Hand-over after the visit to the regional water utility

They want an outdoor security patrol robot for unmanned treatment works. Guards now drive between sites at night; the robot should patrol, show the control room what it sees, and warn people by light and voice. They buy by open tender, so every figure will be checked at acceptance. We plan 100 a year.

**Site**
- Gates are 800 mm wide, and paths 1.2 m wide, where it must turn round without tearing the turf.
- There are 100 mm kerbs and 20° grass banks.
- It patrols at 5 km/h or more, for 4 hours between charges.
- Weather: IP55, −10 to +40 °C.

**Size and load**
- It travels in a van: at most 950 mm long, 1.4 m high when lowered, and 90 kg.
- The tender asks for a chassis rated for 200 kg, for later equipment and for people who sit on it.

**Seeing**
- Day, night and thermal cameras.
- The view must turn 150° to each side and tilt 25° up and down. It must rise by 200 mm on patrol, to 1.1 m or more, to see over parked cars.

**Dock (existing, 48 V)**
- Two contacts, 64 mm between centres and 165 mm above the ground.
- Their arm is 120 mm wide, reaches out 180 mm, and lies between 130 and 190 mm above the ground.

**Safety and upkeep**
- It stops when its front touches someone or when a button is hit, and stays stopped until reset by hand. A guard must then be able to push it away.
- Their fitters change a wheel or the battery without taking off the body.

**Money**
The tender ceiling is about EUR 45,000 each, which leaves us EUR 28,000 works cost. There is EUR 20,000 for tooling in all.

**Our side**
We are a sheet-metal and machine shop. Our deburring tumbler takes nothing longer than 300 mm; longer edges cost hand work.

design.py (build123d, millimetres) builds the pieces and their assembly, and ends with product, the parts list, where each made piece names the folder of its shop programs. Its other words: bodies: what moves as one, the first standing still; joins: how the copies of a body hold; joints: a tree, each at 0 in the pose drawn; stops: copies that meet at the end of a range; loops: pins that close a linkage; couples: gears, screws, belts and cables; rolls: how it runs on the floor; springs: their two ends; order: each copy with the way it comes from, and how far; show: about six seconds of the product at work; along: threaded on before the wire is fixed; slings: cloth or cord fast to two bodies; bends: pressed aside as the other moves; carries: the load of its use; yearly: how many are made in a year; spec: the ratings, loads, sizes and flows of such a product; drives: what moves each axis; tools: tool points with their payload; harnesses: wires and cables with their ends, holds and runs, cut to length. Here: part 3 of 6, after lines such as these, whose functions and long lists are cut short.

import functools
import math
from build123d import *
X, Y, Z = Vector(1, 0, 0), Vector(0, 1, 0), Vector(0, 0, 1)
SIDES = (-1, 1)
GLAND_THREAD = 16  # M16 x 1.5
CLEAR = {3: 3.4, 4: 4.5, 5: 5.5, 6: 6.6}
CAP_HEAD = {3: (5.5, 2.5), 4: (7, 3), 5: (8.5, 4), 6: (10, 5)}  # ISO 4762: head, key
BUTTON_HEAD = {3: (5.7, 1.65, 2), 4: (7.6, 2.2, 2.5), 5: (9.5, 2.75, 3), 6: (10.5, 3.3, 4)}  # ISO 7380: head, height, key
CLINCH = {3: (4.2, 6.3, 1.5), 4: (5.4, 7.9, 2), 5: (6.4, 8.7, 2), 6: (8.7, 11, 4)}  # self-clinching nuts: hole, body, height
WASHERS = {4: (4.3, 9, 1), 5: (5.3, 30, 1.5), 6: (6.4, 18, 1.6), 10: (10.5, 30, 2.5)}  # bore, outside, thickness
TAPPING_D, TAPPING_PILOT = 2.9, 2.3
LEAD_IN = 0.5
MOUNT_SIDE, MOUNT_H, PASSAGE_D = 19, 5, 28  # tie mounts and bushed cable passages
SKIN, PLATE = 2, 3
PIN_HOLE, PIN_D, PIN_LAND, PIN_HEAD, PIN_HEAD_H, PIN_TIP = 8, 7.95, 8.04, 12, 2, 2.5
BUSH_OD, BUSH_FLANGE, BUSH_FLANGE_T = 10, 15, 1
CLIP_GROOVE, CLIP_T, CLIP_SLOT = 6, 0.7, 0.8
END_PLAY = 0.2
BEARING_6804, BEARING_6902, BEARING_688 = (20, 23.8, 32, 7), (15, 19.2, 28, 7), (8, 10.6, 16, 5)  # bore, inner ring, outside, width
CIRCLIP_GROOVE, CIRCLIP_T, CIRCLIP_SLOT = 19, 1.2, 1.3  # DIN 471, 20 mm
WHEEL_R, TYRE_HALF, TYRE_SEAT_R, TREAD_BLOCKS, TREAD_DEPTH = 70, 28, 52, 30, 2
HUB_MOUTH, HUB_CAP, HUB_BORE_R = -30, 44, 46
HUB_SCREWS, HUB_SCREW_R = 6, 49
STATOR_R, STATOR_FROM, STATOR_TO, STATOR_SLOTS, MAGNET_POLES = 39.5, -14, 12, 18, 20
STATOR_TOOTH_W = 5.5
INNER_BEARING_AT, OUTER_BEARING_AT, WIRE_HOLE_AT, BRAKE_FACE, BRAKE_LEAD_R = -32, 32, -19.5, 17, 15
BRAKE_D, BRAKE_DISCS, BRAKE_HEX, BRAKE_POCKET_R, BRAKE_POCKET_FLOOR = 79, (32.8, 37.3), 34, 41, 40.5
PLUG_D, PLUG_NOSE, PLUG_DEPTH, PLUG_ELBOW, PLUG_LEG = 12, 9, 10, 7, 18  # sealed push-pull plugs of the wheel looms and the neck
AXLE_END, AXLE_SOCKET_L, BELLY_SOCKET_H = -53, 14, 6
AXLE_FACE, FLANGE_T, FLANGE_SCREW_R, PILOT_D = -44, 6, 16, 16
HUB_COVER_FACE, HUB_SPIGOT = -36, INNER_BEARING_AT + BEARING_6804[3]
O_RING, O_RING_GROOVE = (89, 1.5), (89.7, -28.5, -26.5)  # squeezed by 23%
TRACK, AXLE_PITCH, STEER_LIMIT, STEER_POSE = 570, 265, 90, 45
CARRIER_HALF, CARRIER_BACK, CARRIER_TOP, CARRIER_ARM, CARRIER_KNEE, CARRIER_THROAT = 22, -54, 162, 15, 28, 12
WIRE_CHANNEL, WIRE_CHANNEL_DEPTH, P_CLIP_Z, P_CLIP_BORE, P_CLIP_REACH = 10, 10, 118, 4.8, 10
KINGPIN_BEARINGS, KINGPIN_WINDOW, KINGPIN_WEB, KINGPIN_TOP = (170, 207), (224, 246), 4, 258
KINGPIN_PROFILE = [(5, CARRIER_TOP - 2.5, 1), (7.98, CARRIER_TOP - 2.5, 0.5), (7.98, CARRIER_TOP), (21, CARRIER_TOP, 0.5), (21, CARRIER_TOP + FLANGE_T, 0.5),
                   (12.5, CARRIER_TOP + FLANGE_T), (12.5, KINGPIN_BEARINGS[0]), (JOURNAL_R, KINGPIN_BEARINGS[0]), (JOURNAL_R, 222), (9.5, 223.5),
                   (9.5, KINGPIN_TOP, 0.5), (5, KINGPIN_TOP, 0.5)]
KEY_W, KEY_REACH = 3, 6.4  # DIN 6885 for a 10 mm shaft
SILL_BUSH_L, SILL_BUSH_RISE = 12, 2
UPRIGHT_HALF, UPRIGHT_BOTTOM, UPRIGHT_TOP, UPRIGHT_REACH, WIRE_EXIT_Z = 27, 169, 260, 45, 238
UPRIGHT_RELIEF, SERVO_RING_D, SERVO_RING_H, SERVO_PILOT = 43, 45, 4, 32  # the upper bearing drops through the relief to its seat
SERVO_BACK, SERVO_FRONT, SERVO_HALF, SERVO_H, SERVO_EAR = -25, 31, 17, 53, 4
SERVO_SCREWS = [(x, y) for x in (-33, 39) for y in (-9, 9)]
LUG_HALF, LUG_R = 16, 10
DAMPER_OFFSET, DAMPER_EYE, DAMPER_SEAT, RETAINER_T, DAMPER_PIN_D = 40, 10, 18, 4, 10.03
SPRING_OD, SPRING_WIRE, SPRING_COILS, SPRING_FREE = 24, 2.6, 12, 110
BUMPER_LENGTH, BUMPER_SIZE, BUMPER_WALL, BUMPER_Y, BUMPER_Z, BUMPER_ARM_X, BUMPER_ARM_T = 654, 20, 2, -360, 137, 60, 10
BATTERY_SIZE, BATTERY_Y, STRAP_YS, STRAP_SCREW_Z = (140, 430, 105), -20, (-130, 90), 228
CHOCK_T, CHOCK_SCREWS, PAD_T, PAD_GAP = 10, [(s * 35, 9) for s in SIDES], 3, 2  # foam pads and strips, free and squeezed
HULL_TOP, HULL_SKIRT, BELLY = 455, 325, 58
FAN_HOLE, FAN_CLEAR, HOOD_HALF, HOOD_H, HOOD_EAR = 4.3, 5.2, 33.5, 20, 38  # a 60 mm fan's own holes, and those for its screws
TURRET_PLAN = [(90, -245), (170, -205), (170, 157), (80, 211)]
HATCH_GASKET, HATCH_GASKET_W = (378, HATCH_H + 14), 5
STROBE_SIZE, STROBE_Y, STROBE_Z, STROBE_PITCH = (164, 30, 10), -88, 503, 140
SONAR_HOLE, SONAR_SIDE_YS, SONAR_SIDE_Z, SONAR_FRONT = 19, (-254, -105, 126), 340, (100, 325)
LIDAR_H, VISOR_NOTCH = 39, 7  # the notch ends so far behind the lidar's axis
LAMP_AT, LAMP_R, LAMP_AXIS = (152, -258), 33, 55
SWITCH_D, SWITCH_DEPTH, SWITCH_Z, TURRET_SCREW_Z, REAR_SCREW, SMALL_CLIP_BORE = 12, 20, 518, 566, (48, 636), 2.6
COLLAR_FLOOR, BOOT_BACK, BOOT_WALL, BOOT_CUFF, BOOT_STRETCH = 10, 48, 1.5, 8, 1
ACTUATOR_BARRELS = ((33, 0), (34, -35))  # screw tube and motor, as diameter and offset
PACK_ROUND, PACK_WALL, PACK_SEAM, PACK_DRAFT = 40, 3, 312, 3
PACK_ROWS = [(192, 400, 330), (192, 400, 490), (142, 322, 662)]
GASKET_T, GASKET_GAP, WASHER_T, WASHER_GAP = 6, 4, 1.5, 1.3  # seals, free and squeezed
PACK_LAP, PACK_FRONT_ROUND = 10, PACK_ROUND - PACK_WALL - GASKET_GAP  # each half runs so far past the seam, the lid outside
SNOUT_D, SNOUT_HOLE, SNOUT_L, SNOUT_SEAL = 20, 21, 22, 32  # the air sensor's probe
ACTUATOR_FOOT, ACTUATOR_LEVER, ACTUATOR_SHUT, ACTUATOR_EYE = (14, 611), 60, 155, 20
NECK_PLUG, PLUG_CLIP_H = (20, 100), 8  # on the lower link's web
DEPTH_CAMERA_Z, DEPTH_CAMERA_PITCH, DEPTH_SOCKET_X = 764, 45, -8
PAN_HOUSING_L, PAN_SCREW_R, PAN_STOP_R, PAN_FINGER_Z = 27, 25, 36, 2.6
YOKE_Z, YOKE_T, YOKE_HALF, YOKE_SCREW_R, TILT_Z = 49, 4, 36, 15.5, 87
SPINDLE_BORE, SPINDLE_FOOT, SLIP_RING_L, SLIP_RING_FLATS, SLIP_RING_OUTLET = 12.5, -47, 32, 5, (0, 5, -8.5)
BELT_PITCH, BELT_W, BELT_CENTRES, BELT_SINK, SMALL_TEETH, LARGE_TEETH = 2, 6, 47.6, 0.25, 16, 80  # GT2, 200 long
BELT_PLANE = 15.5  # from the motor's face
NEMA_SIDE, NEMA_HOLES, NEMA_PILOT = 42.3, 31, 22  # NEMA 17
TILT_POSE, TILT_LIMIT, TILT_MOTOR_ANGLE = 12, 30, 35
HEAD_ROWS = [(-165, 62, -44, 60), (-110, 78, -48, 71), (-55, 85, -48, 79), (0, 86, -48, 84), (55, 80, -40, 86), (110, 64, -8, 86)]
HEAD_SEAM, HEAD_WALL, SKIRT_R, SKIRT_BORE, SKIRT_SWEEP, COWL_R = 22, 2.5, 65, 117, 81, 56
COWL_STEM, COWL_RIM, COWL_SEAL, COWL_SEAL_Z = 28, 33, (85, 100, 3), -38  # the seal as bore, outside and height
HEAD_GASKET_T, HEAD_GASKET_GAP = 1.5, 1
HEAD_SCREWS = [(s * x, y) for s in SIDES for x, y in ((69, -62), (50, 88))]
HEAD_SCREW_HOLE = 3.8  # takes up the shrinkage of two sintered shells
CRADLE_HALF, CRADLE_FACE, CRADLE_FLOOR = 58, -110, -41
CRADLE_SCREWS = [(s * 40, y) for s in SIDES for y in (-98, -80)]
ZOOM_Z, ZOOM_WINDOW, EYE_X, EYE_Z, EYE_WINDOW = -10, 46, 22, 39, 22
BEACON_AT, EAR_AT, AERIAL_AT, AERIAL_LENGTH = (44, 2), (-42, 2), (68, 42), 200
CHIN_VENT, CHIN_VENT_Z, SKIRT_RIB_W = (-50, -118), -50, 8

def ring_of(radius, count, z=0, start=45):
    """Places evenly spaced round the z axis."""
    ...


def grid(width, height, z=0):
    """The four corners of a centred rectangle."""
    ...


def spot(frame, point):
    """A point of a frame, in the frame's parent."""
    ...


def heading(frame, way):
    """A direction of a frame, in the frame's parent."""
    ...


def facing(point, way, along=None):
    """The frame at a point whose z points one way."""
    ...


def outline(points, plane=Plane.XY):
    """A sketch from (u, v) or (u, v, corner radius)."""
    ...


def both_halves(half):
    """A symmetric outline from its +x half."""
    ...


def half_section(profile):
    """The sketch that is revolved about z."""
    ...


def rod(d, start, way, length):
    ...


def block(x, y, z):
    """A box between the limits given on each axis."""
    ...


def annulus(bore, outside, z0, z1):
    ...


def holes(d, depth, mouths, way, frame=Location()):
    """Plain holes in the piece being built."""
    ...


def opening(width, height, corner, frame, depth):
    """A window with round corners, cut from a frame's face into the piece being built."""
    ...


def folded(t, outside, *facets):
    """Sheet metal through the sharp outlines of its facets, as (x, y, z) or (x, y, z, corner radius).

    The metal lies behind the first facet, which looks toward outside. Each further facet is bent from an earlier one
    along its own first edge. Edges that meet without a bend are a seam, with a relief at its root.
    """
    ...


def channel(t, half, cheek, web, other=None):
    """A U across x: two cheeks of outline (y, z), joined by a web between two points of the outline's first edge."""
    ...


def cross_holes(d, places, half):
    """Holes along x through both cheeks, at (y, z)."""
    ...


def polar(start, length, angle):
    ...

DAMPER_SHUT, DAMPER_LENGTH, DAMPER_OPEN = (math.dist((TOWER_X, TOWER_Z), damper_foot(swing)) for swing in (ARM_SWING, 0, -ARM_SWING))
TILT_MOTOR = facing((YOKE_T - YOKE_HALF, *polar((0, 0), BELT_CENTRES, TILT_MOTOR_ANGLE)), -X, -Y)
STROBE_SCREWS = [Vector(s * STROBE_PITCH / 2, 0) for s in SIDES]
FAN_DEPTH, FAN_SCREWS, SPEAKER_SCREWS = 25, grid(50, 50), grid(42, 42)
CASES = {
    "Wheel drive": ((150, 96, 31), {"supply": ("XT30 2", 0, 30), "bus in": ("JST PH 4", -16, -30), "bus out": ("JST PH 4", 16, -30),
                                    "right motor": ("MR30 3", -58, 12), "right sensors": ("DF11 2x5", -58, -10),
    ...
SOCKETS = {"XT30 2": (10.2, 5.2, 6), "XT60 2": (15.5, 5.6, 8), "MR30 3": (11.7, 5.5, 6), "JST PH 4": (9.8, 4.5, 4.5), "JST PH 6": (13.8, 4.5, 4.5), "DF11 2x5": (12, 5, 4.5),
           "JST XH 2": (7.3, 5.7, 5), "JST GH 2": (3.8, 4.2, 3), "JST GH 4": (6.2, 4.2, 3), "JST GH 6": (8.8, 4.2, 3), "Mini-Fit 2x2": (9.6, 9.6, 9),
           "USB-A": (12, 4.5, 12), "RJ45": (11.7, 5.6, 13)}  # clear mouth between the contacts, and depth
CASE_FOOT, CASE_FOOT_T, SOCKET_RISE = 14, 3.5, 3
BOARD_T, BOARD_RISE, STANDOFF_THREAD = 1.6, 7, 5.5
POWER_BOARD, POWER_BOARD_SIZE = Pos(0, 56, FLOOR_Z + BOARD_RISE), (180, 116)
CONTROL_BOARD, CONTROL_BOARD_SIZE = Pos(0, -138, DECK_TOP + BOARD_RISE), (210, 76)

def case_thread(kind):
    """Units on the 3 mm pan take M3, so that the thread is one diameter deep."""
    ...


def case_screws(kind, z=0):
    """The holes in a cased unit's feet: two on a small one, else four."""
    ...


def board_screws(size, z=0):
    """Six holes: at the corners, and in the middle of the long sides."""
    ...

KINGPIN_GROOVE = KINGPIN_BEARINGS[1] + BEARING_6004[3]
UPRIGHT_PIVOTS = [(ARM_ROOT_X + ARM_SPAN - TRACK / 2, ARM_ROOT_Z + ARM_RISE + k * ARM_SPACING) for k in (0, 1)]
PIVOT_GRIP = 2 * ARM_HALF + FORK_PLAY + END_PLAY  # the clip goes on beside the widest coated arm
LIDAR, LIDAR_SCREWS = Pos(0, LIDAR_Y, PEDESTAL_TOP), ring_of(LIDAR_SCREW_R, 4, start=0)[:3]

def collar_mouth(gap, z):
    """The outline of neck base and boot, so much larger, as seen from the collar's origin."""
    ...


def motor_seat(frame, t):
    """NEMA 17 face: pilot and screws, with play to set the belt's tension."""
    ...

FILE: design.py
def make_pan_cowl():
    """A ball about the tilt axis, on which the head's seal rides at any tilt; its stem stops the head at 33 degrees."""
    neck, foot, slope = YOKE_Z - FLANGE_T - TILT_Z, PAN_FINGER_Z + PLATE - TILT_Z, math.radians(TILT_LIMIT)
    notch = -COWL_RIM / math.cos(slope)
    with BuildPart() as cowl:
        Sphere(COWL_R)
        Sphere(COWL_R - SKIN, mode=Mode.SUBTRACT)
        above = [(0, notch, COWL_RIM), *both_halves([(2 * COWL_R, notch + 2 * COWL_R * math.tan(slope)), (2 * COWL_R, 2 * COWL_R)])]
        extrude(outline(above, Plane.YZ), amount=2 * COWL_R, both=True, mode=Mode.SUBTRACT)
        add(rod(COWL_STEM, (0, 0, foot), Z, neck - foot))
        holes(23.4, TILT_Z, [(0, 0, foot)], Z)
        add(block((-3, 3), (COWL_STEM / 2 + 0.5, COWL_STEM / 2 + 1.4), (-COWL_R, neck)), mode=Mode.SUBTRACT)  # weep slot
    return cowl.part


def make_yoke():
    """Its origin is on the tilt axis; the right cheek also carries the tilt motor."""
    low = YOKE_Z - TILT_Z
    _, y, z = TILT_MOTOR.position
    with BuildPart() as yoke:
        plain = [(-20, low), (20, low), (20, 16, 16), (-20, 16, 16)]
        tall = [(-20, low), (20, low), (20, low + 16, 6), (y + 23, z - 23, 6), (y + 23, z + 23, 6), (y - 23, z + 23, 6), (-20, 10, 16)]
        add(channel(YOKE_T, YOKE_HALF, tall, plain[:2], plain))
        cross_holes(BEARING_688[2], [(0, 0)], YOKE_HALF)
        holes(18, YOKE_T, [(0, 0, low)], Z)
        holes(CLEAR[4], YOKE_T, ring_of(YOKE_SCREW_R, 4, low), Z)
        motor_seat(TILT_MOTOR, YOKE_T)
    return yoke.part


CAMERAS = {"Zoom camera": ((0, ZOOM_Z), 50, 38), "Night camera": ((-EYE_X, EYE_Z), 34, 16), "Thermal camera": ((EYE_X, EYE_Z), 34, 16)}  # place, case, lens
TILT_PULLEY_SCREWS = ring_of(13, 3, start=90)
HUB_SCREWS_AT = [(-90, -6), (-70, 12)]


def camera_seat(kind):
    x, z = CAMERAS[kind][0]
    return facing((x, CRADLE_FACE + SKIN, z), -Y, X)


def camera_screws(kind, z=0):
    reach = CAMERAS[kind][1] / 2 - 5
    return [Vector(s * reach, reach, z) for s in SIDES]


def make_cradle():
    w, y, low, top = CRADLE_HALF, CRADLE_FACE, CRADLE_FLOOR, EYE_Z + 18
    with BuildPart() as cradle:
        floor = both_halves([(w, y, low), (w, y + 38, low)])
        face = both_halves([(w - 16, y, low), (w - 16, y, top, 4)])
        side = [(y + 8, low), (y + 38, low), (y + 38, low + 9), (-56, -20, 10), (20, -20, 18), (20, 20, 18), (-40, 32, 10), (y + 8, 32, 4)]
        add(folded(SKIN, -Z, floor, *[[(s * w, *p) for p in side] for s in SIDES], [face[-1], *face[:-1]]))
        cross_holes(PIN_HOLE, [(0, 0)], w)
        holes(CLEAR[3], SKIN, TILT_PULLEY_SCREWS, Z, facing((-w, 0, 0), X, Y))
        holes(CLEAR[3], SKIN, [(w, *p) for p in HUB_SCREWS_AT], -X)
        holes(CLINCH[3][0], SKIN, [(*p, low) for p in CRADLE_SCREWS], Z)
        for kind, (_, _, lens) in CAMERAS.items():
            holes(lens + 0.4, SKIN, [(0, 0, 0)], Z, camera_seat(kind))
            holes(CLEAR[3], SKIN, camera_screws(kind), Z, camera_seat(kind))
    return cradle.part


# ---------------------------------------------------------------- Head

@functools.cache
def head_body(side, wall=0.0):
    """The head above (1) or below (-1) its seam, lofted through its rows; with a wall, the room inside."""
    sections = []
    for y, half, chin, crown in HEAD_ROWS:
        far, lean, corner = (crown, 0.4, 16) if side > 0 else (chin, 0.06, 22)
        points = [(half - wall, HEAD_SEAM - side * (wall > 0)), (half - lean * abs(far - HEAD_SEAM) - wall, far - side * wall, corner - wall)]
        sections.append(outline(both_halves(points), Plane.XZ.offset(-y)).outer_wire())
    body = Solid.make_loft(sections)
    return (body & block((-100, 100), (HEAD_ROWS[0][0] + wall, HEAD_ROWS[-1][0] - wall), (-100, 100))).solid() if wall > 0 else body


HEAD_FACE = HEAD_ROWS[0][0]
BEACONS = [facing((s * 87, *BEACON_AT), X * s, Y * s) for s in SIDES]
EARS = [facing((s * 87, *EAR_AT), X * s, Y * s) for s in SIDES]
AERIALS = [facing((s * 77, *AERIAL_AT), X * s, Y * s) for s in SIDES]
BEACON_SIZE = (84, 32)


def make_head_shell():
    with BuildPart() as shell:
        add(head_body(-1))
        add(rod(2 * SKIRT_R, (0, 0, -30), -Z, SKIRT_SWEEP) & rod(2 * SKIRT_SWEEP, (-SKIRT_SWEEP, 0, 0), X, 2 * SKIRT_SWEEP))
        add(rod(ZOOM_WINDOW + 12, (0, HEAD_FACE + 1, ZOOM_Z), -Y, 7))
        for beacon, ear in zip(BEACONS, EARS):  # flat pads on the curved sides
            extrude(outline(both_halves([(BEACON_SIZE[0] / 2, s * BEACON_SIZE[1] / 2, BEACON_SIZE[1] / 2) for s in SIDES]), Plane(beacon)), amount=28, dir=heading(beacon, -Z))
            add(rod(30, ear.position, heading(ear, -Z), 8))
        add(rod(24, (*CHIN_VENT, CHIN_VENT_Z), Z, 10))
        for s in SIDES:  # a rib down each side of the skirt
            extrude(outline([(s * (SKIRT_R - 2), -30), (s * (SKIRT_R + 16), -30), (s * (SKIRT_R + 2), 4 - SKIRT_SWEEP), (s * (SKIRT_R - 2), 4 - SKIRT_SWEEP)], Plane.XZ), amount=SKIRT_RIB_W / 2, both=True)
        add(head_body(-1, HEAD_WALL), mode=Mode.SUBTRACT)
        add(rod(SKIRT_BORE + 2 * HEAD_WALL, (0, 0, COWL_SEAL_Z), -Z, 12))  # the shelf for the cowl's seal
        holes(SKIRT_BORE, SKIRT_SWEEP, [(0, 0, COWL_SEAL_Z - HEAD_WALL)], -Z)
        holes(SKIRT_BORE, 10, [(0, 0, COWL_SEAL_Z)], Z)
        holes(COWL_SEAL[0] + 1, HEAD_WALL, [(0, 0, COWL_SEAL_Z)], -Z)
        add([rod(11, (x, y, HEAD_SEAM), -Z, 70) & head_body(-1, HEAD_WALL / 2) for x, y in HEAD_SCREWS])
        add([rod(10, (x, y, CRADLE_FLOOR), -Z, 10) & head_body(-1, HEAD_WALL / 2) for x, y in CRADLE_SCREWS])
        for d, places, top in ((HEAD_SCREW_HOLE, HEAD_SCREWS, HEAD_SEAM), (CLEAR[3], CRADLE_SCREWS, CRADLE_FLOOR)):
            holes(d, PLATE, [(x, y, top) for x, y in places], -Z)
            holes(6.6, 70, [(x, y, top - PLATE) for x, y in places], -Z)
        holes(ZOOM_WINDOW + 0.4, 6, [(0, HEAD_FACE - 6, ZOOM_Z)], Y)
        holes(ZOOM_WINDOW - 6, 4, [(0, HEAD_FACE, ZOOM_Z)], Y)
        holes(12.2, 8, [(*CHIN_VENT, CHIN_VENT_Z)], Z)
        for frame in BEACONS + EARS:
            holes(10, 14, [(0, 0, 0)], -Z, frame)
    return shell.part


def make_head_cover():
    back, crown = HEAD_ROWS[-1][0], HEAD_ROWS[-1][3]
    with BuildPart() as cover:
        add(head_body(1))
        fin = [(back - 45, crown - 2), (back - 1, crown - 2), (back + 10, crown + 10, 1.5), (back + 4, crown + 12, 1.5)]
        extrude(outline(fin, Plane.YZ), amount=26, both=True)
        opening(44, 9, 2, facing((0, back + 4.5, crown + 4), Vector(0, 12, -11), X), 1.5)  # the scoop under the fin
        add([rod(18, frame.position, heading(frame, -Z), 14) for frame in AERIALS])
        add(head_body(1, HEAD_WALL), mode=Mode.SUBTRACT)
        split(bisect_by=Plane.XY.offset(HEAD_SEAM + HEAD_GASKET_GAP))  # the bosses set the gasket's squeeze
        add([rod(10, (x, y, HEAD_SEAM), Z, 70) & head_body(1, HEAD_WALL / 2) for x, y in HEAD_SCREWS])
        holes(4, 8, [(x, y, HEAD_SEAM) for x, y in HEAD_SCREWS], Z)  # heat-set inserts M3
        holes(EYE_WINDOW - 4, 4, [(s * EYE_X, HEAD_FACE, EYE_Z) for s in SIDES], Y)
        for frame in AERIALS:
            holes(6.5, 14, [(0, 0, 0)], -Z, frame)  # the aerial's stud is bonded in
    return cover.part


def make_eye_hood():
    """Frames the two upper windows and shades them; its origin is on the head's face, at the seam."""
    with BuildPart() as hood:
        for inset, start, mode in ((0, 0, Mode.ADD), (HEAD_WALL, 2, Mode.SUBTRACT)):
            arch = both_halves([(HEAD_ROWS[0][1] - inset, 0), (HEAD_ROWS[0][1] - 14 - inset, 42 - inset, 14 - inset)])
            extrude(outline(arch, Plane.XY.offset(start)), amount=20 - start, dir=Z, mode=mode)
        split(bisect_by=Plane((0, 0, 6), z_dir=(0, -1, 3)), keep=Keep.BOTTOM)
        holes(EYE_WINDOW + 0.4, 4, [(s * EYE_X, EYE_Z - HEAD_SEAM, 0) for s in SIDES], Z)
    return hood.part


# ---------------------------------------------------------------- Boards

def bare_board(size):
    with BuildPart() as board:
        with BuildSketch():
            Rectangle(*size)
            with Locations(*board_screws(size)):
                Circle(1.6, mode=Mode.SUBTRACT)
        extrude(amount=BOARD_T)
    return board.part


def make_power_board():
    return bare_board(POWER_BOARD_SIZE)


def make_control_board():
    return bare_board(CONTROL_BOARD_SIZE)


# ---------------------------------------------------------------- Standard parts

def key_socket(across, top, depth):
    extrude(Face(Wire.make_polygon(ring_of(across / math.sqrt(3), 6, top, 0))), amount=depth, dir=-Z, mode=Mode.SUBTRACT)


def shank(d, length):
    return [(d / 2, 0), (d / 2, -length, d / 10), (0, -length)]

def make_cap_screw(d, length):
    head, key = CAP_HEAD[d]
    with BuildPart() as screw:
        revolve(half_section([(0, d), (head / 2, d, d / 10), (head / 2, 0), *shank(d, length)]), Axis.Z)
        key_socket(key, d, 0.55 * d)
    return screw.part


def make_button_screw(d, length):
    head, height, key = BUTTON_HEAD[d]
    with BuildPart() as screw:
        revolve(outline([(0, height), (head / 3, height, 0.7 * height), (head / 2, 0.2 * height), (head / 2, 0), (0, 0)], Plane.XZ), Axis.Z)
        revolve(half_section([(0, 0), *shank(d, length)]), Axis.Z)
        key_socket(key, height, 0.6 * height)
    return screw.part


def make_tapping_screw(d=TAPPING_D, length=9.5, head=5.5, height=2.4):
    with BuildPart() as screw:
        section = [(0, height), (head / 2, height, height / 2), (head / 2, 0), (d / 2, 0), (d / 2, 0.8 * d - length), (d / 10, -length), (0, -length)]
        revolve(outline(section, Plane.XZ), Axis.Z)
        with Locations((0, 0, height)), PolarLocations(0, 2, angular_range=180):
            Box(d, d / 4, 0.9 * d, mode=Mode.SUBTRACT)
    return screw.part


def make_set_screw():
    with BuildPart() as screw:
        revolve(half_section([(0, 0), *shank(3, 4)]), Axis.Z)
        key_socket(1.5, 0, 1.5)
    return screw.part


def make_window(d):
    with BuildPart() as window:
        with BuildSketch():
            Circle(d / 2)
        extrude(amount=2)
    return window.part


def make_nut(d, across, height):
    with BuildPart() as nut:
        with BuildSketch():
            RegularPolygon(across / 2, 6, major_radius=False)
            Circle(d / 2, mode=Mode.SUBTRACT)
        extrude(amount=height)
    return nut.part


def make_board_standoff():
    with BuildPart() as standoff:
        add(make_nut(3, 5.5, BOARD_RISE))
        with Locations(Z * -STANDOFF_THREAD):
            Cylinder(1.5, BOARD_RISE, align=(Align.CENTER, Align.CENTER, Align.MIN))
    return standoff.part


def stepped_ring(bore, *steps):
    """A ring of (outside, from, to) steps."""
    with BuildPart() as ring:
        add([annulus(bore, *step) for step in steps])
    return ring.part


def make_clinch_nut(d):
    hole, body, height = CLINCH[d]
    return stepped_ring(d, (hole, -0.9, 0), (body, 0, height))


def make_washer(d):
    bore, outside, thickness = WASHERS[d]
    return stepped_ring(bore, (outside, 0, thickness))


def with_washer(fastener, d):
    """A screw or nut with its captive washer."""
    with BuildPart() as both:
        add([fastener, Pos(0, 0, -WASHERS[d][2]) * make_washer(d)])
    return both.part


def make_washer_screw():
    return with_washer(make_cap_screw(6, 12), 6)


def make_washer_nut():
    return with_washer(make_nut(10, 16, 5), 10)


def make_spring_nut():
    """Its conical washer is drawn pressed flat."""
    return with_washer(make_nut(4, 7, 3.2), 4)


def make_o_ring():
    with BuildPart() as ring:
        Torus(sum(O_RING) / 2, O_RING[1] / 2)
    return ring.part


def make_bush(length):
    return stepped_ring(PIN_HOLE, (BUSH_OD, BUSH_FLANGE_T - length, 0), (BUSH_FLANGE, 0, BUSH_FLANGE_T))


def make_inner_ring(bearing):
    return stepped_ring(bearing[0], (bearing[1], 0, bearing[3]))


def make_outer_ring(bearing, *flange):
    return stepped_ring(bearing[1] + 0.1, (bearing[2], 0, bearing[3]), *flange)


def make_e_clip():
    with BuildPart() as clip:
        with BuildSketch():
            Circle(6)
            Circle(CLIP_GROOVE / 2, mode=Mode.SUBTRACT)
            with Locations((-4, 0)):
                Rectangle(8, 5.3, mode=Mode.SUBTRACT)
        extrude(amount=CLIP_T)
    return clip.part


def make_circlip():
    with BuildPart() as clip:
        with BuildSketch():
            Circle(11.7)
            Circle(CIRCLIP_GROOVE / 2, mode=Mode.SUBTRACT)
            with Locations((11.4, -2.8), (11.4, 2.8)):
                Circle(2)
                Circle(1, mode=Mode.SUBTRACT)
            with Locations((11, 0)):
                Rectangle(8, 1.8, mode=Mode.SUBTRACT)
        extrude(amount=CIRCLIP_T)
    return clip.part


def make_gland(bore):
    """As tightened on its cable."""
    with BuildPart() as gland:
        revolve(half_section([(5.5, -8, 1), (8, -8), (8, 5), (10, 5), (10, 20, 3), (bore / 2, 20), (bore / 2, 12), (5.5, 10)]), Axis.Z)
        with BuildSketch():
            RegularPolygon(9.5, 6, major_radius=False)
            Circle(6, mode=Mode.SUBTRACT)
        extrude(amount=3.5)
    return gland.part


def latch_bead(play=0):
    return annulus(PLUG_NOSE - 1, PLUG_NOSE + 0.8 + play, 6 - play, 7 + play)


def make_axle_socket():
    """Its mouth is at the origin."""
    with BuildPart() as body:
        add(rod(PLUG_D - 0.1, (0, 0, 0), Z, AXLE_SOCKET_L))
        holes(PLUG_NOSE + 0.1, PLUG_DEPTH + 0.1, [(0, 0, 0)], Z)
        add(latch_bead(0.1), mode=Mode.SUBTRACT)
    return body.part


def make_motor_plug():
    """An elbow: its nose lies along z, and the loom leaves toward -x."""
    with BuildPart() as plug:
        back = -PLUG_ELBOW - PLUG_D / 2
        revolve(half_section([(0, back), (PLUG_D / 2, back, LEAD_IN), (PLUG_D / 2, 0), (PLUG_NOSE / 2, 0), (PLUG_NOSE / 2, PLUG_DEPTH, LEAD_IN), (0, PLUG_DEPTH)]), Axis.Z)
        add([latch_bead(), rod(PLUG_D - 2, Z * -PLUG_ELBOW, -X, PLUG_LEG)])
    return plug.part


def make_belly_socket(insert, bore):
    """A sealed panel socket with a gland's thread."""
    with BuildPart() as body:
        with BuildSketch():
            RegularPolygon(9.5, 6, major_radius=False)
        extrude(amount=3.5)
        add(rod(GLAND_THREAD, Z * BELLY_SOCKET_H, -Z, BELLY_SOCKET_H + 8))
        add(annulus(insert, bore, BELLY_SOCKET_H - PLUG_DEPTH, BELLY_SOCKET_H), mode=Mode.SUBTRACT)
    return body.part


def make_plug_clip():
    """Holds a plug pair along x, over its origin."""
    with BuildPart() as clip:
        add(rounded_slab(MOUNT_SIDE, MOUNT_SIDE, 1.5, 2))
        with BuildSketch(Plane.YZ), Locations((0, PLUG_CLIP_H)):
            Circle(PLUG_D / 2 + 1.5)
            Circle(PLUG_D / 2 + 0.1, mode=Mode.SUBTRACT)
            Rectangle(PLUG_D - 2, PLUG_D, align=(Align.CENTER, Align.MIN), mode=Mode.SUBTRACT)
        extrude(amount=8, both=True)
    return clip.part


def make_blanking_plug():
    with BuildPart() as plug:
        revolve(half_section([(0, -6), (GLAND_THREAD / 2, -6, LEAD_IN), (GLAND_THREAD / 2, 0), (10, 0), (10, 3, 1), (0, 3)]), Axis.Z)
        key_socket(8, 3, 5)
    return plug.part


def make_p_clip(bore=P_CLIP_BORE):
    """Holds a bundle along y, over its origin."""
    with BuildPart() as clip:
        with BuildSketch(Plane.XZ):
            Rectangle(P_CLIP_REACH + 5, SKIN, align=Align.MIN)
            with Locations((0, bore / 2 + 1)):
                Circle(bore / 2 + 1)
                Circle(bore / 2, mode=Mode.SUBTRACT)
        extrude(amount=5, both=True)
        holes(CLEAR[4], SKIN, [(P_CLIP_REACH, 0, 0)], Z)
    return clip.part


def make_tie_mount():
    """The bundle lies along x on its bridge."""
    with BuildPart() as mount:
        add(rounded_slab(MOUNT_SIDE, MOUNT_SIDE, 1.5, 2))
        Box(10, 5, MOUNT_H, align=(Align.CENTER, Align.CENTER, Align.MIN))
        add(block((-2.5, 2.5), (-3, 3), (1.5, MOUNT_H - 1.2)), mode=Mode.SUBTRACT)
    return mount.part


def make_grommet():
    return stepped_ring(PASSAGE_D - 4, (PASSAGE_D, -6, 0), (PASSAGE_D + 4, 0, 1.5))


# ---------------------------------------------------------------- Bought drive units

def make_stator_stack():
    with BuildPart() as stack:
        with BuildSketch(Plane.XY.offset(STATOR_FROM)):
            Circle(STATOR_R)
            Circle(STATOR_R - 2, mode=Mode.SUBTRACT)
            with PolarLocations(STATOR_R - 1, STATOR_SLOTS, start_angle=180 / STATOR_SLOTS):
                Rectangle(4, 2, mode=Mode.SUBTRACT)
            with PolarLocations(29, STATOR_SLOTS):
                Rectangle(19, STATOR_TOOTH_W)
            Circle(21)
            Circle(8.49, mode=Mode.SUBTRACT)
            with PolarLocations(BRAKE_LEAD_R, 3):
                Circle(3, mode=Mode.SUBTRACT)
        extrude(amount=STATOR_TO - STATOR_FROM)
    return stack.part


def make_stator_windings():
    with BuildPart() as windings:
        add(annulus(43, 2 * STATOR_R - 5, STATOR_FROM - 4, STATOR_TO + 4))
        with Locations((0, 0, (STATOR_FROM + STATOR_TO) / 2)):
            with PolarLocations(30, STATOR_SLOTS):
                Box(20, STATOR_TOOTH_W, STATOR_TO - STATOR_FROM, mode=Mode.SUBTRACT)
            with PolarLocations(32, STATOR_SLOTS, start_angle=180 / STATOR_SLOTS):
                Box(16, 1, 40, mode=Mode.SUBTRACT)
    return windings.part


def make_hall_board():
    """The stator's Hall and encoder board, with the block where the leads leave."""
    with BuildPart() as board:
        add(annulus(44, 2 * STATOR_R - 3, STATOR_FROM - 5.6, STATOR_FROM - 4))
        add(block((-28, -20), (-7, 7), (WIRE_HOLE_AT - 3, STATOR_FROM - 4)))
    return board.part


def make_magnet_ring():
    with BuildPart() as ring:
        with BuildSketch(Plane.XY.offset(STATOR_FROM - 1)):
            Circle(HUB_BORE_R - 0.03)
            Circle(STATOR_R + 0.5, mode=Mode.SUBTRACT)
            with PolarLocations(STATOR_R + 1, MAGNET_POLES):
                Rectangle(4, 1.5, mode=Mode.SUBTRACT)
        extrude(amount=STATOR_TO - STATOR_FROM + 2)
    return ring.part


def make_brake_coil():
    """Magnet, armature and end plate in one cage, so that the air gap comes set."""
    r, (near, far), face = BRAKE_D / 2, BRAKE_DISCS, OUTER_BEARING_AT - 1
    with BuildPart() as coil:
        revolve(half_section([(8.48, STATOR_TO, LEAD_IN), (11, STATOR_TO), (11, BRAKE_FACE), (r, BRAKE_FACE), (r, BRAKE_POCKET_FLOOR - 1, 1), (22, BRAKE_POCKET_FLOOR - 1),
                              (22, far + END_PLAY), (r - 2, far + END_PLAY), (r - 2, near - END_PLAY), (22, near - END_PLAY), (22, face), (8.48, face)]), Axis.Z)
    return coil.part


def make_brake_disc():
    """Two lined discs and the plate between them: 4 faces x 0.45 x 260 N x 30 mm = 14 N m."""
    with BuildPart() as discs:
        with BuildSketch(Plane.XY.offset(BRAKE_DISCS[0])):
            Circle(BRAKE_D / 2 - 3)
            RegularPolygon((BRAKE_HEX + END_PLAY) / 2, 6, major_radius=False, mode=Mode.SUBTRACT)
        extrude(amount=BRAKE_DISCS[1] - BRAKE_DISCS[0])
        chamfer(discs.edges().filter_by(GeomType.LINE).group_by(Axis.Z)[-1], 2 * LEAD_IN)
    return discs.part


def make_servo_case():
    with BuildPart() as case:
        with Locations(((SERVO_BACK + SERVO_FRONT) / 2, 0, SERVO_H / 2)):
            Box(SERVO_FRONT - SERVO_BACK, 2 * SERVO_HALF, SERVO_H)
        chamfer(case.edges().filter_by(Axis.Z), 3)
        chamfer(case.edges().group_by(Axis.Z)[-1], 1)
        for z in (18, 26, 34, 42):  # joints and ribs of the three-part case
            add(block((-40, 40), (-20, 20), (z, z + 1.5)) - block((SERVO_BACK + 1, SERVO_FRONT - 1), (1 - SERVO_HALF, SERVO_HALF - 1), (0, SERVO_H)), mode=Mode.SUBTRACT)
        add(block((SERVO_SCREWS[0][0] - 6, SERVO_SCREWS[-1][0] + 6), (-LUG_HALF, LUG_HALF), (0, SERVO_EAR)))
        add(block((SERVO_SCREWS[0][0] - 2, SERVO_SCREWS[-1][0] + 2), (-1.5, 1.5), (0, 13)))
        add(rod(31.95, (0, 0, 0), -Z, 1.5))  # pilot
        holes(4.5, 2, grid(44, 23, SERVO_H), -Z, Pos((SERVO_BACK + SERVO_FRONT) / 2, 0))
        holes(CLEAR[4], SERVO_EAR, SERVO_SCREWS, Z)
        holes(10.1, 11.5, [(0, 0, -1.5)], Z)
        holes(20.2, 6, [(0, 0, 4)], Z)
    return case.part


def make_servo_shaft():
    with BuildPart() as shaft:
        add([rod(9.98, (0, 0, 9.9), -Z, 22.9), rod(20, (0, 0, 9.9), -Z, 5.8)])
        add(block((0.2 - KEY_REACH, 0), (0.01 - KEY_W / 2, KEY_W / 2 - 0.01), (-13, -3)))
    return shaft.part


PISTON_AT, PISTON_H = 22 + DAMPER_LENGTH - DAMPER_SHUT, 5  # below the top eye


def damper_end(z, way):
    """An eye at height z, with the shoulder for the spring's seat beside it."""
    add(rod(15, (0, -DAMPER_EYE / 2, z), Y, DAMPER_EYE))
    add(rod(9, (0, 0, z), Z * way, DAMPER_SEAT - RETAINER_T))
    add(rod(15, (0, 0, z + way * (DAMPER_SEAT - RETAINER_T)), Z * -way, 3))
    holes(PIN_HOLE, DAMPER_EYE, [(0, -DAMPER_EYE / 2, z)], Y)


def make_damper_body():
    room = DAMPER_OPEN - DAMPER_SHUT + PISTON_H
    with BuildPart() as body:
        add([rod(17, (0, 0, -DAMPER_SEAT), -Z, room + 12), rod(SPRING_OD + 1, (0, 0, -DAMPER_SEAT), Z, RETAINER_T)])
        damper_end(0, -1)
        holes(12, room, [(0, 0, -22)], -Z)
        holes(6.1, 8, [(0, 0, -22 - room)], -Z)
    return body.part


def make_damper_rod():
    with BuildPart() as piston:
        add(rod(6, (0, 0, -PISTON_AT), -Z, DAMPER_LENGTH - PISTON_AT - DAMPER_SEAT + RETAINER_T))
        add(rod(11.9, (0, 0, -PISTON_AT), -Z, PISTON_H))
        damper_end(-DAMPER_LENGTH, 1)
    return piston.part


def make_spring_retainer():
    with BuildPart() as retainer:
        with BuildSketch():
            Circle(SPRING_OD / 2 + 0.5)
            Circle(3, mode=Mode.SUBTRACT)
            Rectangle(SPRING_OD, 5.4, align=(Align.MAX, Align.CENTER), mode=Mode.SUBTRACT)
        extrude(amount=-RETAINER_T)
    return retainer.part


def make_actuator_housing():
    with BuildPart() as housing:
        with BuildSketch(Plane.XY.offset(14)):
            SlotCenterPoint((0, -17.5), (0, 0), 40)
        extrude(amount=30)
        add([rod(d, (0, y, 44), Z, length) for (d, y), length in zip(ACTUATOR_BARRELS, (ACTUATOR_SHUT - 62, 58))])
        extrude(outline(both_halves([(10, -10, 10), (10, 14)]), Plane.YZ), amount=ACTUATOR_EYE / 2, both=True)
        cross_holes(PIN_HOLE, [(0, 0)], ACTUATOR_EYE)
        holes(ACTUATOR_EYE + 0.1, ACTUATOR_SHUT, [(0, 0, 30)], Z)
    return housing.part


def make_actuator_rod():
    with BuildPart() as ram:
        revolve(half_section([(0, 10), (ACTUATOR_EYE / 2, 10, 2), (ACTUATOR_EYE / 2, 30 - ACTUATOR_SHUT), (0, 30 - ACTUATOR_SHUT)]), Axis.Z)
        cross_holes(PIN_HOLE, [(0, 0)], ACTUATOR_EYE)
    return ram.part


STEPPER_L = 52
STEPPER_SOCKET = facing((NEMA_SIDE / 2, 0, 6 - STEPPER_L), X, Y)


def socket(plug, frame):
    """A shrouded socket that stands on a frame's face."""
    width, height, depth = SOCKETS[plug]
    add(frame * block((-width / 2 - 1.5, width / 2 + 1.5), (-height / 2 - 1.5, height / 2 + 1.5), (-1, SOCKET_RISE)))
    add(frame * block((-width / 2 - 0.1, width / 2 + 0.1), (-height / 2 - 0.1, height / 2 + 0.1), (SOCKET_RISE - depth, SOCKET_RISE)), mode=Mode.SUBTRACT)


def m8_socket(frame):
    add(frame * rod(11, (0, 0, 0), Z, SOCKET_RISE))
    holes(8, 7, [Z * SOCKET_RISE], -Z, frame)


def make_stepper_case(sealed=False, braked=False):
    with BuildPart() as case:
        with BuildSketch() as square:
            Rectangle(NEMA_SIDE, NEMA_SIDE)
            chamfer(square.vertices(), 4)
        extrude(amount=-STEPPER_L)
        add(rod(NEMA_PILOT, (0, 0, 0), Z, 2))
        holes(3, 4.5, grid(NEMA_HOLES, NEMA_HOLES), -Z)
        holes(5.1, 32, [(0, 0, 2)], -Z)
        if sealed:
            m8_socket(STEPPER_SOCKET)
        else:
            socket("JST PH 4", STEPPER_SOCKET)
        if braked:
            add(rod(38, (0, 0, -STEPPER_L), -Z, 26))
    return case.part


def make_stepper_shaft():
    with BuildPart() as shaft:
        add(rod(5, (0, 0, -29.9), Z, 50.9))
        add(block((2, 3), (-3, 3), (4, 21)), mode=Mode.SUBTRACT)
    return shaft.part


def make_slip_ring_case():
    with BuildPart() as case:
        revolve(half_section([(3.55, 0), (6.2, 0), (6.2, SLIP_RING_L, LEAD_IN), (0, SLIP_RING_L), (0, SLIP_RING_L - 4), (3.55, SLIP_RING_L - 4)]), Axis.Z)
    return case.part


def make_slip_ring_core():
    _, reach, low = SLIP_RING_OUTLET
    with BuildPart() as core:
        add([rod(7, Z * low, Z, SLIP_RING_L - 4.1 - low), block((-4, 4), (-4, reach), (low - 3.5, low + 3.5))])
        add([block((s * SLIP_RING_FLATS / 2, s * 4), (-4, 4), (low + 3.5, 0)) for s in SIDES], mode=Mode.SUBTRACT)
    return core.part


def pitch_radius(teeth):
    return teeth * BELT_PITCH / (2 * math.pi)


def toothed_rim(teeth):
    """GT2 teeth between two flanges, centred on z = 0."""
    tip = pitch_radius(teeth) - BELT_SINK
    corners = [polar((0, 0), r, (k + share) * 360 / teeth) for k in range(teeth) for r, share in ((tip, -0.2), (tip, 0.2), (tip - 0.75, 0.5))]
    extrude(outline(corners), amount=3.5, both=True)
    add([rod(2 * tip + 3.5, Z * (3.5 * s), Z * s, 1) for s in SIDES])


def make_motor_pulley():
    with BuildPart() as pulley:
        toothed_rim(SMALL_TEETH)
        add(rod(13, (0, 0, -4.5), -Z, 6))
        holes(5.02, 15, [(0, 0, 4.5)], -Z)
        holes(3, 7, [(0, 0, -7.5)], X)
    return pulley.part


def make_pan_pulley():
    with BuildPart() as pulley:
        toothed_rim(LARGE_TEETH)
        add(rod(32, (0, 0, -4.5), -Z, 7))
        holes(20.02, 16, [(0, 0, 4.5)], -Z)
        holes(3, 17, [(0, 0, -8)], X)
    return pulley.part


TILT_PULLEY_HUB = CRADLE_HALF - SKIN - (YOKE_HALF - YOKE_T + BELT_PLANE)


def make_tilt_pulley():
    with BuildPart() as pulley:
        toothed_rim(LARGE_TEETH)
        add([rod(34, (0, 0, 0), -Z, TILT_PULLEY_HUB), rod(10.4, (0, 0, 0), Z, BELT_PLANE - YOKE_T - 1.1)])
        holes(PIN_HOLE, 30, [(0, 0, -15)], Z)
        holes(3, 8, TILT_PULLEY_SCREWS, Z, Pos(0, 0, -TILT_PULLEY_HUB))
    return pulley.part


def make_belt():
    """Round the large pulley at the origin and the small one on x; without its teeth."""
    large, small = pitch_radius(LARGE_TEETH), pitch_radius(SMALL_TEETH)
    wrap = math.degrees(math.acos((large - small) / BELT_CENTRES))
    with BuildPart() as belt:
        with BuildSketch():
            for offset, mode in ((0.4, Mode.ADD), (-BELT_SINK, Mode.SUBTRACT)):
                with BuildLine():
                    far = CenterArc((0, 0), large + offset, wrap, 360 - 2 * wrap)
                    near = CenterArc((BELT_CENTRES, 0), small + offset, -wrap, 2 * wrap)
                    Line(far @ 1, near @ 0)
                    Line(near @ 1, far @ 0)
                make_face(mode=mode)
        extrude(amount=BELT_W / 2, both=True)
    return belt.part


# ---------------------------------------------------------------- Bought electrics

def make_case(kind):
    """A unit in a ribbed case with feet, and its sockets on the lid."""
    (length, width, height), sockets = CASES[kind]
    with BuildPart() as case:
        with BuildSketch():
            RectangleRounded(length, width, 3)
        extrude(amount=height)
        with BuildSketch():
            RectangleRounded(length + 2 * CASE_FOOT, width - 8, 3)
        extrude(amount=CASE_FOOT_T)
        with Locations(*[(0, s * width / 2, z) for s in SIDES for z in range(7, height - 3, 6)]):
            Box(length - 12, 4, 3, mode=Mode.SUBTRACT)
        holes(CLEAR[case_thread(kind)], CASE_FOOT_T, case_screws(kind), Z)
        for plug, x, y in sockets.values():
            socket(plug, Pos(x, y, height))
    return case.part


def make_air_sensor():
    """Its cells lie in a slotted, mesh-lined probe that stands outside the pack, sealed from the room behind."""
    with BuildPart() as sensor:
        add([make_case("Air sensor"), rod(SNOUT_D, (0, 0, 0), -Z, SNOUT_L)])
        add(annulus(SNOUT_D, SNOUT_SEAL + 2, 0, WASHER_GAP), mode=Mode.SUBTRACT)
        add([annulus(SNOUT_D - 4, SNOUT_HOLE, -z - 2, -z) for z in range(9, SNOUT_L - 2, 4)], mode=Mode.SUBTRACT)
    return sensor.part


BATTERY_SOCKET = facing((-50, BATTERY_SIZE[1] / 2, 60), Y, X)


def make_battery():
    with BuildPart() as battery:
        Box(*BATTERY_SIZE, align=(Align.CENTER, Align.CENTER, Align.MIN))
        fillet(battery.edges().filter_by(Axis.Y), 5)
        socket("XT60 2", BATTERY_SOCKET)
        end = BATTERY_SIZE[1] / 2
        handle = [(55, end), (55, end + 32, 12), (-55, end + 32, 12), (-55, end), (-48, end), (-48, end + 25, 5), (48, end + 25, 5), (48, end)]
        extrude(outline(handle, Plane.XY.offset(24)), amount=14, dir=Z)
    return battery.part


def make_isolator():
    with BuildPart() as switch:
        revolve(half_section([(0, -34), (11, -34), (11, 0), (21, 0), (21, 10, 2), (0, 10)]), Axis.Z)
        with BuildSketch(Plane.XY.offset(10)):
            SlotOverall(38, 9)
        extrude(amount=14)
    return switch.part


def make_stop_button():
    with BuildPart() as button:
        revolve(half_section([(0, -42), (11, -42), (11, 0), (27, 0), (27, 1.5), (14, 1.5), (14, 10, 1), (0, 10)]), Axis.Z)
    return button.part


def make_stop_cap():
    with BuildPart() as cap:
        revolve(outline([(0, 10), (9, 10), (9, 15), (18, 15), (18, 25, 6), (0, 27)], Plane.XZ), Axis.Z)
    return cap.part


def make_panel_switch(keyed=False):
    with BuildPart() as switch:
        revolve(half_section([(0, -SWITCH_DEPTH), (5, -SWITCH_DEPTH), (5, -12), (SWITCH_D / 2, -12), (SWITCH_D / 2, 0), (8, 0), (8, 3, 1), (4.5, 3), (4.5, 4, LEAD_IN), (0, 4)]), Axis.Z)
        if keyed:
            opening(6, 1.5, 0.5, Pos(0, 0, 4), 4)
    return switch.part


def make_pack_gasket():
    with BuildPart() as gasket:
        core = outline(both_halves([(x, z) for x, _, z in PACK_ROWS]), Plane.XZ.offset(-PACK_SEAM)).outer_wire()
        extrude(Face(core.offset_2d(PACK_FRONT_ROUND + GASKET_T), [core.offset_2d(PACK_FRONT_ROUND)]), amount=PACK_LAP / 2, both=True)
    return gasket.part


def make_turret_gasket():
    with BuildPart() as gasket:
        foot = outline(both_halves(TURRET_PLAN), Plane.XY.offset(HULL_TOP)).outer_wire()
        extrude(Face(foot.offset_2d(1, kind=Kind.INTERSECTION), [foot.offset_2d(-PLATE, kind=Kind.INTERSECTION)]), amount=PAD_T, dir=Z)
    return gasket.part


def make_hatch_gasket():
    with BuildPart() as gasket:
        add(rounded_slab(*HATCH_GASKET, PAD_T, 6 + HATCH_GASKET_W))
        opening(*(size - 2 * HATCH_GASKET_W for size in HATCH_GASKET), 6, Pos(0, 0, PAD_T), PAD_T)
    return gasket.part


def make_collar_gasket():
    with BuildPart() as gasket:
        for gap, mode in ((GASKET_T, Mode.ADD), (0, Mode.SUBTRACT)):
            extrude(collar_mouth(gap, SKIN), amount=COLLAR_FLOOR - SKIN, dir=Z, mode=mode)
    return gasket.part


def make_head_gasket():
    with BuildPart() as gasket:
        seam = head_body(-1).faces().filter_by(Plane.XY).sort_by(Axis.Z)[-1].outer_wire()
        extrude(Face(seam, [seam.offset_2d(-HEAD_WALL, kind=Kind.INTERSECTION)]), amount=HEAD_GASKET_T, dir=Z)
    return gasket.part


def make_gauge():
    with BuildPart() as gauge:
        revolve(half_section([(0, -20), (22.5, -20, 1), (22.5, 0), (26, 0), (26, 4, 1.5), (21, 4), (21, 3), (0, 3)]), Axis.Z)
    return gauge.part


SONAR_DEPTH = 16


def make_sonar():
    with BuildPart() as sonar:
        revolve(half_section([(0, -SONAR_DEPTH), (SONAR_HOLE / 2 + 0.2, -SONAR_DEPTH, 1), (SONAR_HOLE / 2 + 0.2, 0), (12, 0), (12, 7, 1.5), (8, 7), (8, 6.5), (0, 6.5)]), Axis.Z)
    return sonar.part


def make_lamp_body():
    """Shines along z; its M10 stud points to -y."""
    with BuildPart() as lamp:
        revolve(half_section([(0, -22), (LAMP_R - 5, -22, 5), (LAMP_R, 12), (LAMP_R, 32, 1.5), (0, 32)]), Axis.Z)
        with Locations((0, 0, -8)), PolarLocations(LAMP_R, 13, start_angle=-54, angular_range=312):
            Box(20, 4, 36, mode=Mode.SUBTRACT)  # cooling fins
        opening(44, 44, 7, Pos(0, 0, 32), 4)
        add([rod(4.5, p, Z, 1.5) for p in ring_of(LAMP_R - 5.5, 4, 32, 0)])  # the bezel's screws
        add([rod(22, (0, -20, 0), -Y, LAMP_AXIS - 20), rod(10, (0, -LAMP_AXIS, 0), -Y, 12)])
    return lamp.part


def rounded_slab(width, height, thickness, corner):
    with BuildPart() as slab:
        with BuildSketch():
            RectangleRounded(width, height, corner)
        extrude(amount=thickness)
    return slab.part


def oblong_lens(length, width, height):
    extrude(outline(both_halves([(length / 2, s * width / 2, width / 2) for s in SIDES])), amount=height, dir=Z)


STEM_SOCKET = facing((0, 0, -5), -Z, X)


def stem():
    add(rod(9.8, (0, 0, 0), -Z, 5))
    socket("JST GH 2", STEM_SOCKET)


def make_strobe():
    with BuildPart() as strobe:
        oblong_lens(*STROBE_SIZE)
        fillet(strobe.edges().group_by(Axis.Z)[-1], 4)
        holes(CLEAR[3], PLATE, STROBE_SCREWS, Z)
        holes(6.6, STROBE_SIZE[2], STROBE_SCREWS, Z, Pos(0, 0, PLATE))
        stem()
    return strobe.part


def make_beacon():
    with BuildPart() as beacon:
        oblong_lens(*BEACON_SIZE, 16)
        fillet(beacon.edges().group_by(Axis.Z)[-1], 8)
        stem()
    return beacon.part


def make_microphone():
    with BuildPart() as microphone:
        revolve(half_section([(0, 0), (15, 0), (15, 4, 1), (10, 4), (8, 1), (0, 1)]), Axis.Z)
        stem()
    return microphone.part


def make_breather():
    with BuildPart() as vent:
        revolve(half_section([(0, -5), (6, -5, LEAD_IN), (6, 0), (8, 0), (8, 4), (10.5, 4, 1), (10.5, 22, 3), (0, 22)]), Axis.Z)
    return vent.part


def make_aerial():
    """Its stud lies along z, its whip along y."""
    with BuildPart() as aerial:
        revolve(half_section([(0, -11), (3.2, -11), (3.2, 0), (7, 0), (7, 25, 2), (0, 25)]), Axis.Z)
        with Locations(facing((0, 0, 16), Y)):
            Cone(6.5, 4, AERIAL_LENGTH, align=(Align.CENTER, Align.CENTER, Align.MIN))
        fillet(aerial.edges().sort_by(Axis.Y)[-1], 3)
    return aerial.part


def make_near_lidar():
    with BuildPart() as lidar:
        revolve(half_section([(0, 0), (38, 0), (38, 16, 1), (34, 16), (34, 18), (36, 18), (35, LIDAR_H, 3), (0, LIDAR_H)]), Axis.Z)
        holes(3, 8, LIDAR_SCREWS, Z)
    return lidar.part


DEPTH_SOCKET = facing((DEPTH_SOCKET_X, 0, 0), -Z, X)


def make_depth_camera():
    with BuildPart() as camera:
        oblong_lens(96, 30, 22)
        opening(80, 14, 7, Pos(0, 0, 22), 1)
        holes(3, 7, [(s * DEPTH_CAMERA_PITCH / 2, 6, 0) for s in SIDES], Z)
        m8_socket(DEPTH_SOCKET)
    return camera.part


CAMERA_DEPTH = 34


def make_camera(kind):
    """, but for its lens."""
    _, side, lens = CAMERAS[kind]
    reach = CRADLE_FACE + SKIN - HEAD_FACE - HEAD_WALL * (kind == "Zoom camera") - 1  # the wide lenses stand 1 mm behind their windows
    with BuildPart() as camera:
        with BuildSketch():
            RectangleRounded(side, side, 3)
        extrude(amount=-CAMERA_DEPTH)
        revolve(half_section([(0, 0), (lens / 2, 0), (lens / 2, reach, LEAD_IN), (lens / 2 - 2, reach), (lens / 4, reach - 4), (0, reach - 3)]), Axis.Z)
        holes(3, 8, camera_screws(kind), -Z)
        socket("JST GH 6", facing((0, 0, -CAMERA_DEPTH), -Z, X))
    return camera.part


HUB_FACE, HUB_TOP = CRADLE_HALF - SKIN - 12, 28
HUB_SOCKETS = {"neck": ("JST PH 6", facing((HUB_FACE, -43, 17), -X, Z)),
               **{kind: ("JST GH 6", facing((HUB_FACE, -60, z), -X, Y)) for kind, z in zip(CAMERAS, (-7, 7, 21))},
               **{hand: ("JST GH 4", facing((HUB_FACE + 6, y, HUB_TOP), Z, Y)) for hand, y in (("right", -65), ("left", -80))}}
HUB_AERIALS = [Vector(HUB_FACE + 6, y, HUB_TOP) for y in (-52, -41)]


def make_head_hub():
    """Ethernet switch, radio and lamp driver of the head, as it lies on the cradle's left cheek."""
    wall = CRADLE_HALF - SKIN
    with BuildPart() as hub:
        add(block((HUB_FACE, wall), (-102, -37), (-14, HUB_TOP)))
        for plug, frame in HUB_SOCKETS.values():
            socket(plug, frame)
        holes(4.5, 1, HUB_AERIALS, -Z)  # U.FL
        holes(3, 8, [(wall, *p) for p in HUB_SCREWS_AT], -X)
    return hub.part


def make_fan():
    with BuildPart() as fan:
        with BuildSketch():
            RectangleRounded(60, 60, 4)
            Circle(28.5, mode=Mode.SUBTRACT)
            Circle(15)
        extrude(amount=FAN_DEPTH)
        with BuildSketch():
            with PolarLocations(22, 4, start_angle=45):
                Rectangle(16, 3)
        extrude(amount=PLATE)
        with Locations((0, 0, 14)), PolarLocations(20, 7):
            Box(13, 1.2, 18, rotation=(35, 0, 0))
        holes(FAN_HOLE, FAN_DEPTH, FAN_SCREWS, Z)
    return fan.part


def make_speaker():
    with BuildPart() as speaker:
        with BuildSketch():
            RectangleRounded(52, 52, 5)
        extrude(amount=5)
        revolve(half_section([(0, 5), (24, 5), (14, 17), (19, 17), (19, 30), (0, 30)]), Axis.Z)
        revolve(half_section([(0, 0), (23, 0), (7, 11), (0, 9)]), Axis.Z, mode=Mode.SUBTRACT)
        holes(TAPPING_PILOT, 5, SPEAKER_SCREWS, Z)
    return speaker.part


def make_tube_plug():
    inside = BUMPER_SIZE - 2 * BUMPER_WALL
    with BuildPart() as plug:
        Box(BUMPER_SIZE, BUMPER_SIZE, PLATE, align=(Align.CENTER, Align.CENTER, Align.MIN))
        chamfer(plug.edges().group_by(Axis.Z)[-1], 1.5)
        Box(inside, inside, 12, align=(Align.CENTER, Align.CENTER, Align.MAX))
    return plug.part


# ---------------------------------------------------------------- Where each copy goes, and in which order

PLACES, FRAMES, BODIES = {}, {}, {"chassis": []}
JOINS, JOINTS, LOOPS, STOPS, COUPLES, SPRINGS, BENDS, MOTORS = [], [], [], [], [], [], [], []


def fit(piece, frame=Location(), body="chassis", **joins):
    """Places one more copy of a piece and gives its name. Keywords are its joins, as press="Axle-1"."""
    PLACES.setdefault(piece, []).append(frame)
    name = f"{piece}-{len(PLACES[piece])}"
    FRAMES[name] = frame
    BODIES.setdefault(body, []).append(name)
    JOINS.extend([name, other, how] for how, other in joins.items())
    return name


def put(names, way=None, travel=30):
    """A step of the order; a number for the way is along the copy's own z."""
    names = [names] if isinstance(names, str) else list(names)
    way = heading(FRAMES[names[0]], Z * way) if isinstance(way, int) else way
    return {"put": names} if way is None else {"put": names, "from": way, "travel": travel}


def aside(name, steps, way, travel):
    """A group that is built aside, then put on."""
    return [{"group": name, "steps": steps}, put("@" + name, way, travel)]


def fasten(piece, points, frame=Location(), body="chassis", travel=25, **joins):
    """Screws or nuts that bear on points of a frame and come from its +z."""
    return put([fit(piece, frame * Pos(Vector(p)), body, **joins) for p in points], 1, travel)


def from_way(piece, points, way, frame=Location(), body="chassis", travel=25, **joins):
    """The same, from any direction of the frame."""
    return put([fit(piece, frame * facing(p, way), body, **joins) for p in points], 1, travel)


def joint(name, kind, on, moves, at, axis, **more):
    JOINTS.append({"name": name, "type": kind, "on": on, "moves": moves, "at": at, "axis": axis, **more})
    return name


def bearing(size, frame, shaft, housing, **seat):
    """Both rings of a ball bearing; shaft and housing are bodies, and the outer ring is pressed into its seat or set with retaining compound."""
    return [fit(f"Bearing {size} inner ring", frame, shaft), fit(f"Bearing {size} outer ring", frame, housing, **seat)]


def clip(frame, pin, body):
    return put(fit("E-clip", frame, body, snap=pin), heading(frame, X), 10)


def pinned(piece, grip, frame, body, **joins):
    """A pin that enters along a frame's z, and its clips, which come from the frame's x.

    So that it turns in its bushes and not in the thin cheeks, a short pin is pressed in under its head and a long one is set with releasable retaining compound.
    """
    pin = fit(piece, frame, body, **joins)
    return [put(pin, -1, grip + 5), *[clip(frame * Pos(0, 0, z), pin, body) for z in ((grip, -CLIP_T) if grip > PIVOT_GRIP else (grip,))]]

def motor_wheel(tag, hub):
    fixed, turning = f"{tag} carrier", f"{tag} wheel"
    axle, shell, cover = fit("Axle", hub, fixed), fit("Hub shell", hub, turning), fit("Hub cover", hub, turning)
    windings = fit("Stator windings", hub, fixed)
    stator = [fit("Stator stack", hub, fixed, press=axle), windings, fit("Hall board", hub, fixed, glue=windings)]
    magnets, out = fit("Magnet ring", hub, turning, glue=shell), heading(hub, Z)
    MOTORS.append({"joint": turning, "by": [stator[0], magnets], "rated": 4.5, "peak": 13, "speed": 1364, "brake": True})
    brake = [fit("Brake coil", hub, fixed, press=axle), fit("Brake disc", hub, turning)]
    return [put(axle),
            *aside(f"{tag} cover", [put(cover), put(fit("Shaft seal", hub * Pos(0, 0, HUB_COVER_FACE), turning, press=cover), -1),
                                    put(bearing(6804, hub * Pos(0, 0, INNER_BEARING_AT), fixed, turning, press=cover), 1),
                                    put(fit("Encoder ring", hub, turning, glue=cover), 1),
                                    put(fit("O-ring", hub * Pos(0, 0, sum(O_RING_GROOVE[1:]) / 2), turning, snap=cover), 1)], out, 90),
            put(fit("Circlip", hub * Pos(0, 0, HUB_SPIGOT) * Rot(0, 0, 90), fixed, snap=axle), 1, 70),
            *aside(f"{tag} stator", [put(stator), put(brake, 1)], out, 70),  # wired on the bench; the leads are drawn through the axle as it goes on
            put(fit("Axle socket", hub * Pos(0, 0, AXLE_END), fixed, glue=axle), -1),  # soldered to the leads, then potted in
            *aside(f"{tag} shell", [put(shell), put(bearing(6902, hub * Pos(0, 0, OUTER_BEARING_AT), fixed, turning, press=shell), -1, 80),
                                    put(magnets, -1, 50),
                                    put(fit("Tyre", hub, turning, glue=shell), -1, 70)], out, 80),  # let on by hand and turned, with the brake fed and its discs afloat, until the hexagon drops in
            from_way("Button screw M3x12", ring_of(HUB_SCREW_R, HUB_SCREWS, HUB_COVER_FACE), -Z, hub, turning)]


def steering_unit(tag, post, angle, side):
    """Upright, kingpin, carrier, wheel and servo; post stands on the ground under the kingpin."""
    outlet = side * (1 if post.position.Y < -1 else -1)  # the kingpin's window looks toward the gland
    clocked, clamp = Rot(0, 0, -90 * outlet), facing((CARRIER_BACK, 0, P_CLIP_Z), -X, Y)
    held, steered, turn = f"{tag} upright", f"{tag} carrier", post * Rot(0, 0, angle)
    hub, seat = turn * Pos(0, 0, WHEEL_R) * Rot(0, 90, 0), Pos(0, 0, UPRIGHT_TOP)
    upright, kingpin = fit("Upright", post, held), fit("Kingpin", turn * clocked, steered)
    servo = [fit("Servo case", post * seat, held), fit("Servo shaft", turn * seat, steered)]
    joint(f"{tag} steering", "hinge", held, steered, spot(post, Z * KINGPIN_BEARINGS[1]), Z, range=[-STEER_LIMIT - angle, STEER_LIMIT - angle])
    joint(f"{tag} wheel", "hinge", steered, f"{tag} wheel", hub.position, heading(hub, Z * side))
    MOTORS.append({"joint": f"{tag} steering", "by": servo, "rated": 4, "peak": 12, "speed": 180})
    lined = [put(kingpin), from_way("Long bush", [Z * KINGPIN_PROFILE[0][1]], -Z, turn, steered, press=kingpin),  # two bushes keep the twisting wires off the steel
             fasten("Sill bush", [Z * (KINGPIN_WINDOW[0] + SILL_BUSH_RISE)], turn, steered, 50, press=kingpin)]
    leg = [put(fit("Wheel carrier", turn, steered)), *aside(f"{tag} kingpin", lined, Z, 30),
           from_way("Button screw M5x20", ring_of(FLANGE_SCREW_R, 4, CARRIER_TOP - CARRIER_ARM), -Z, turn, steered),
           *aside(f"{tag} motor wheel", motor_wheel(tag, hub), heading(hub, Z), 90),
           from_way("Button screw M5x16", ring_of(FLANGE_SCREW_R, 4, CARRIER_BACK), -Z, hub, steered),
           put(fit("Motor plug", hub * Pos(0, 0, AXLE_END), steered, snap=f"Axle socket-{len(PLACES['Axle socket'])}"), -1),
           put(fit("P-clip", turn * clamp, steered), 1), fasten("Button screw M4x8", [(P_CLIP_REACH, 0, SKIN)], turn * clamp, steered)]
    return [put(upright),
            *[put(bearing(6004, post * Pos(0, 0, z), steered, held, press=upright), way, 60) for z, way in zip(KINGPIN_BEARINGS, SIDES)],
            *[from_way("Long bush", [(x, s * LUG_HALF, z) for x, z in UPRIGHT_PIVOTS], Y * s, post, held, press=upright) for s in SIDES],
            *aside(f"{tag} leg", leg, -Z, 100),
            put(fit("Circlip", turn * Pos(0, 0, KINGPIN_GROOVE), steered, snap=kingpin), 1, 60),
            put(fit("Servo ring", post * seat * Pos(0, 0, -SERVO_RING_H), held), 1),
            put(servo, 1), fasten("Cap screw M4x12", [(x, y, SERVO_EAR) for x, y in SERVO_SCREWS], post * seat, held),
            *[from_way(piece, [(0, s * UPRIGHT_HALF, WIRE_EXIT_Z)], Y * s, post, held) for piece, s in (("Gland", outlet), ("Blanking plug", -outlet))]]
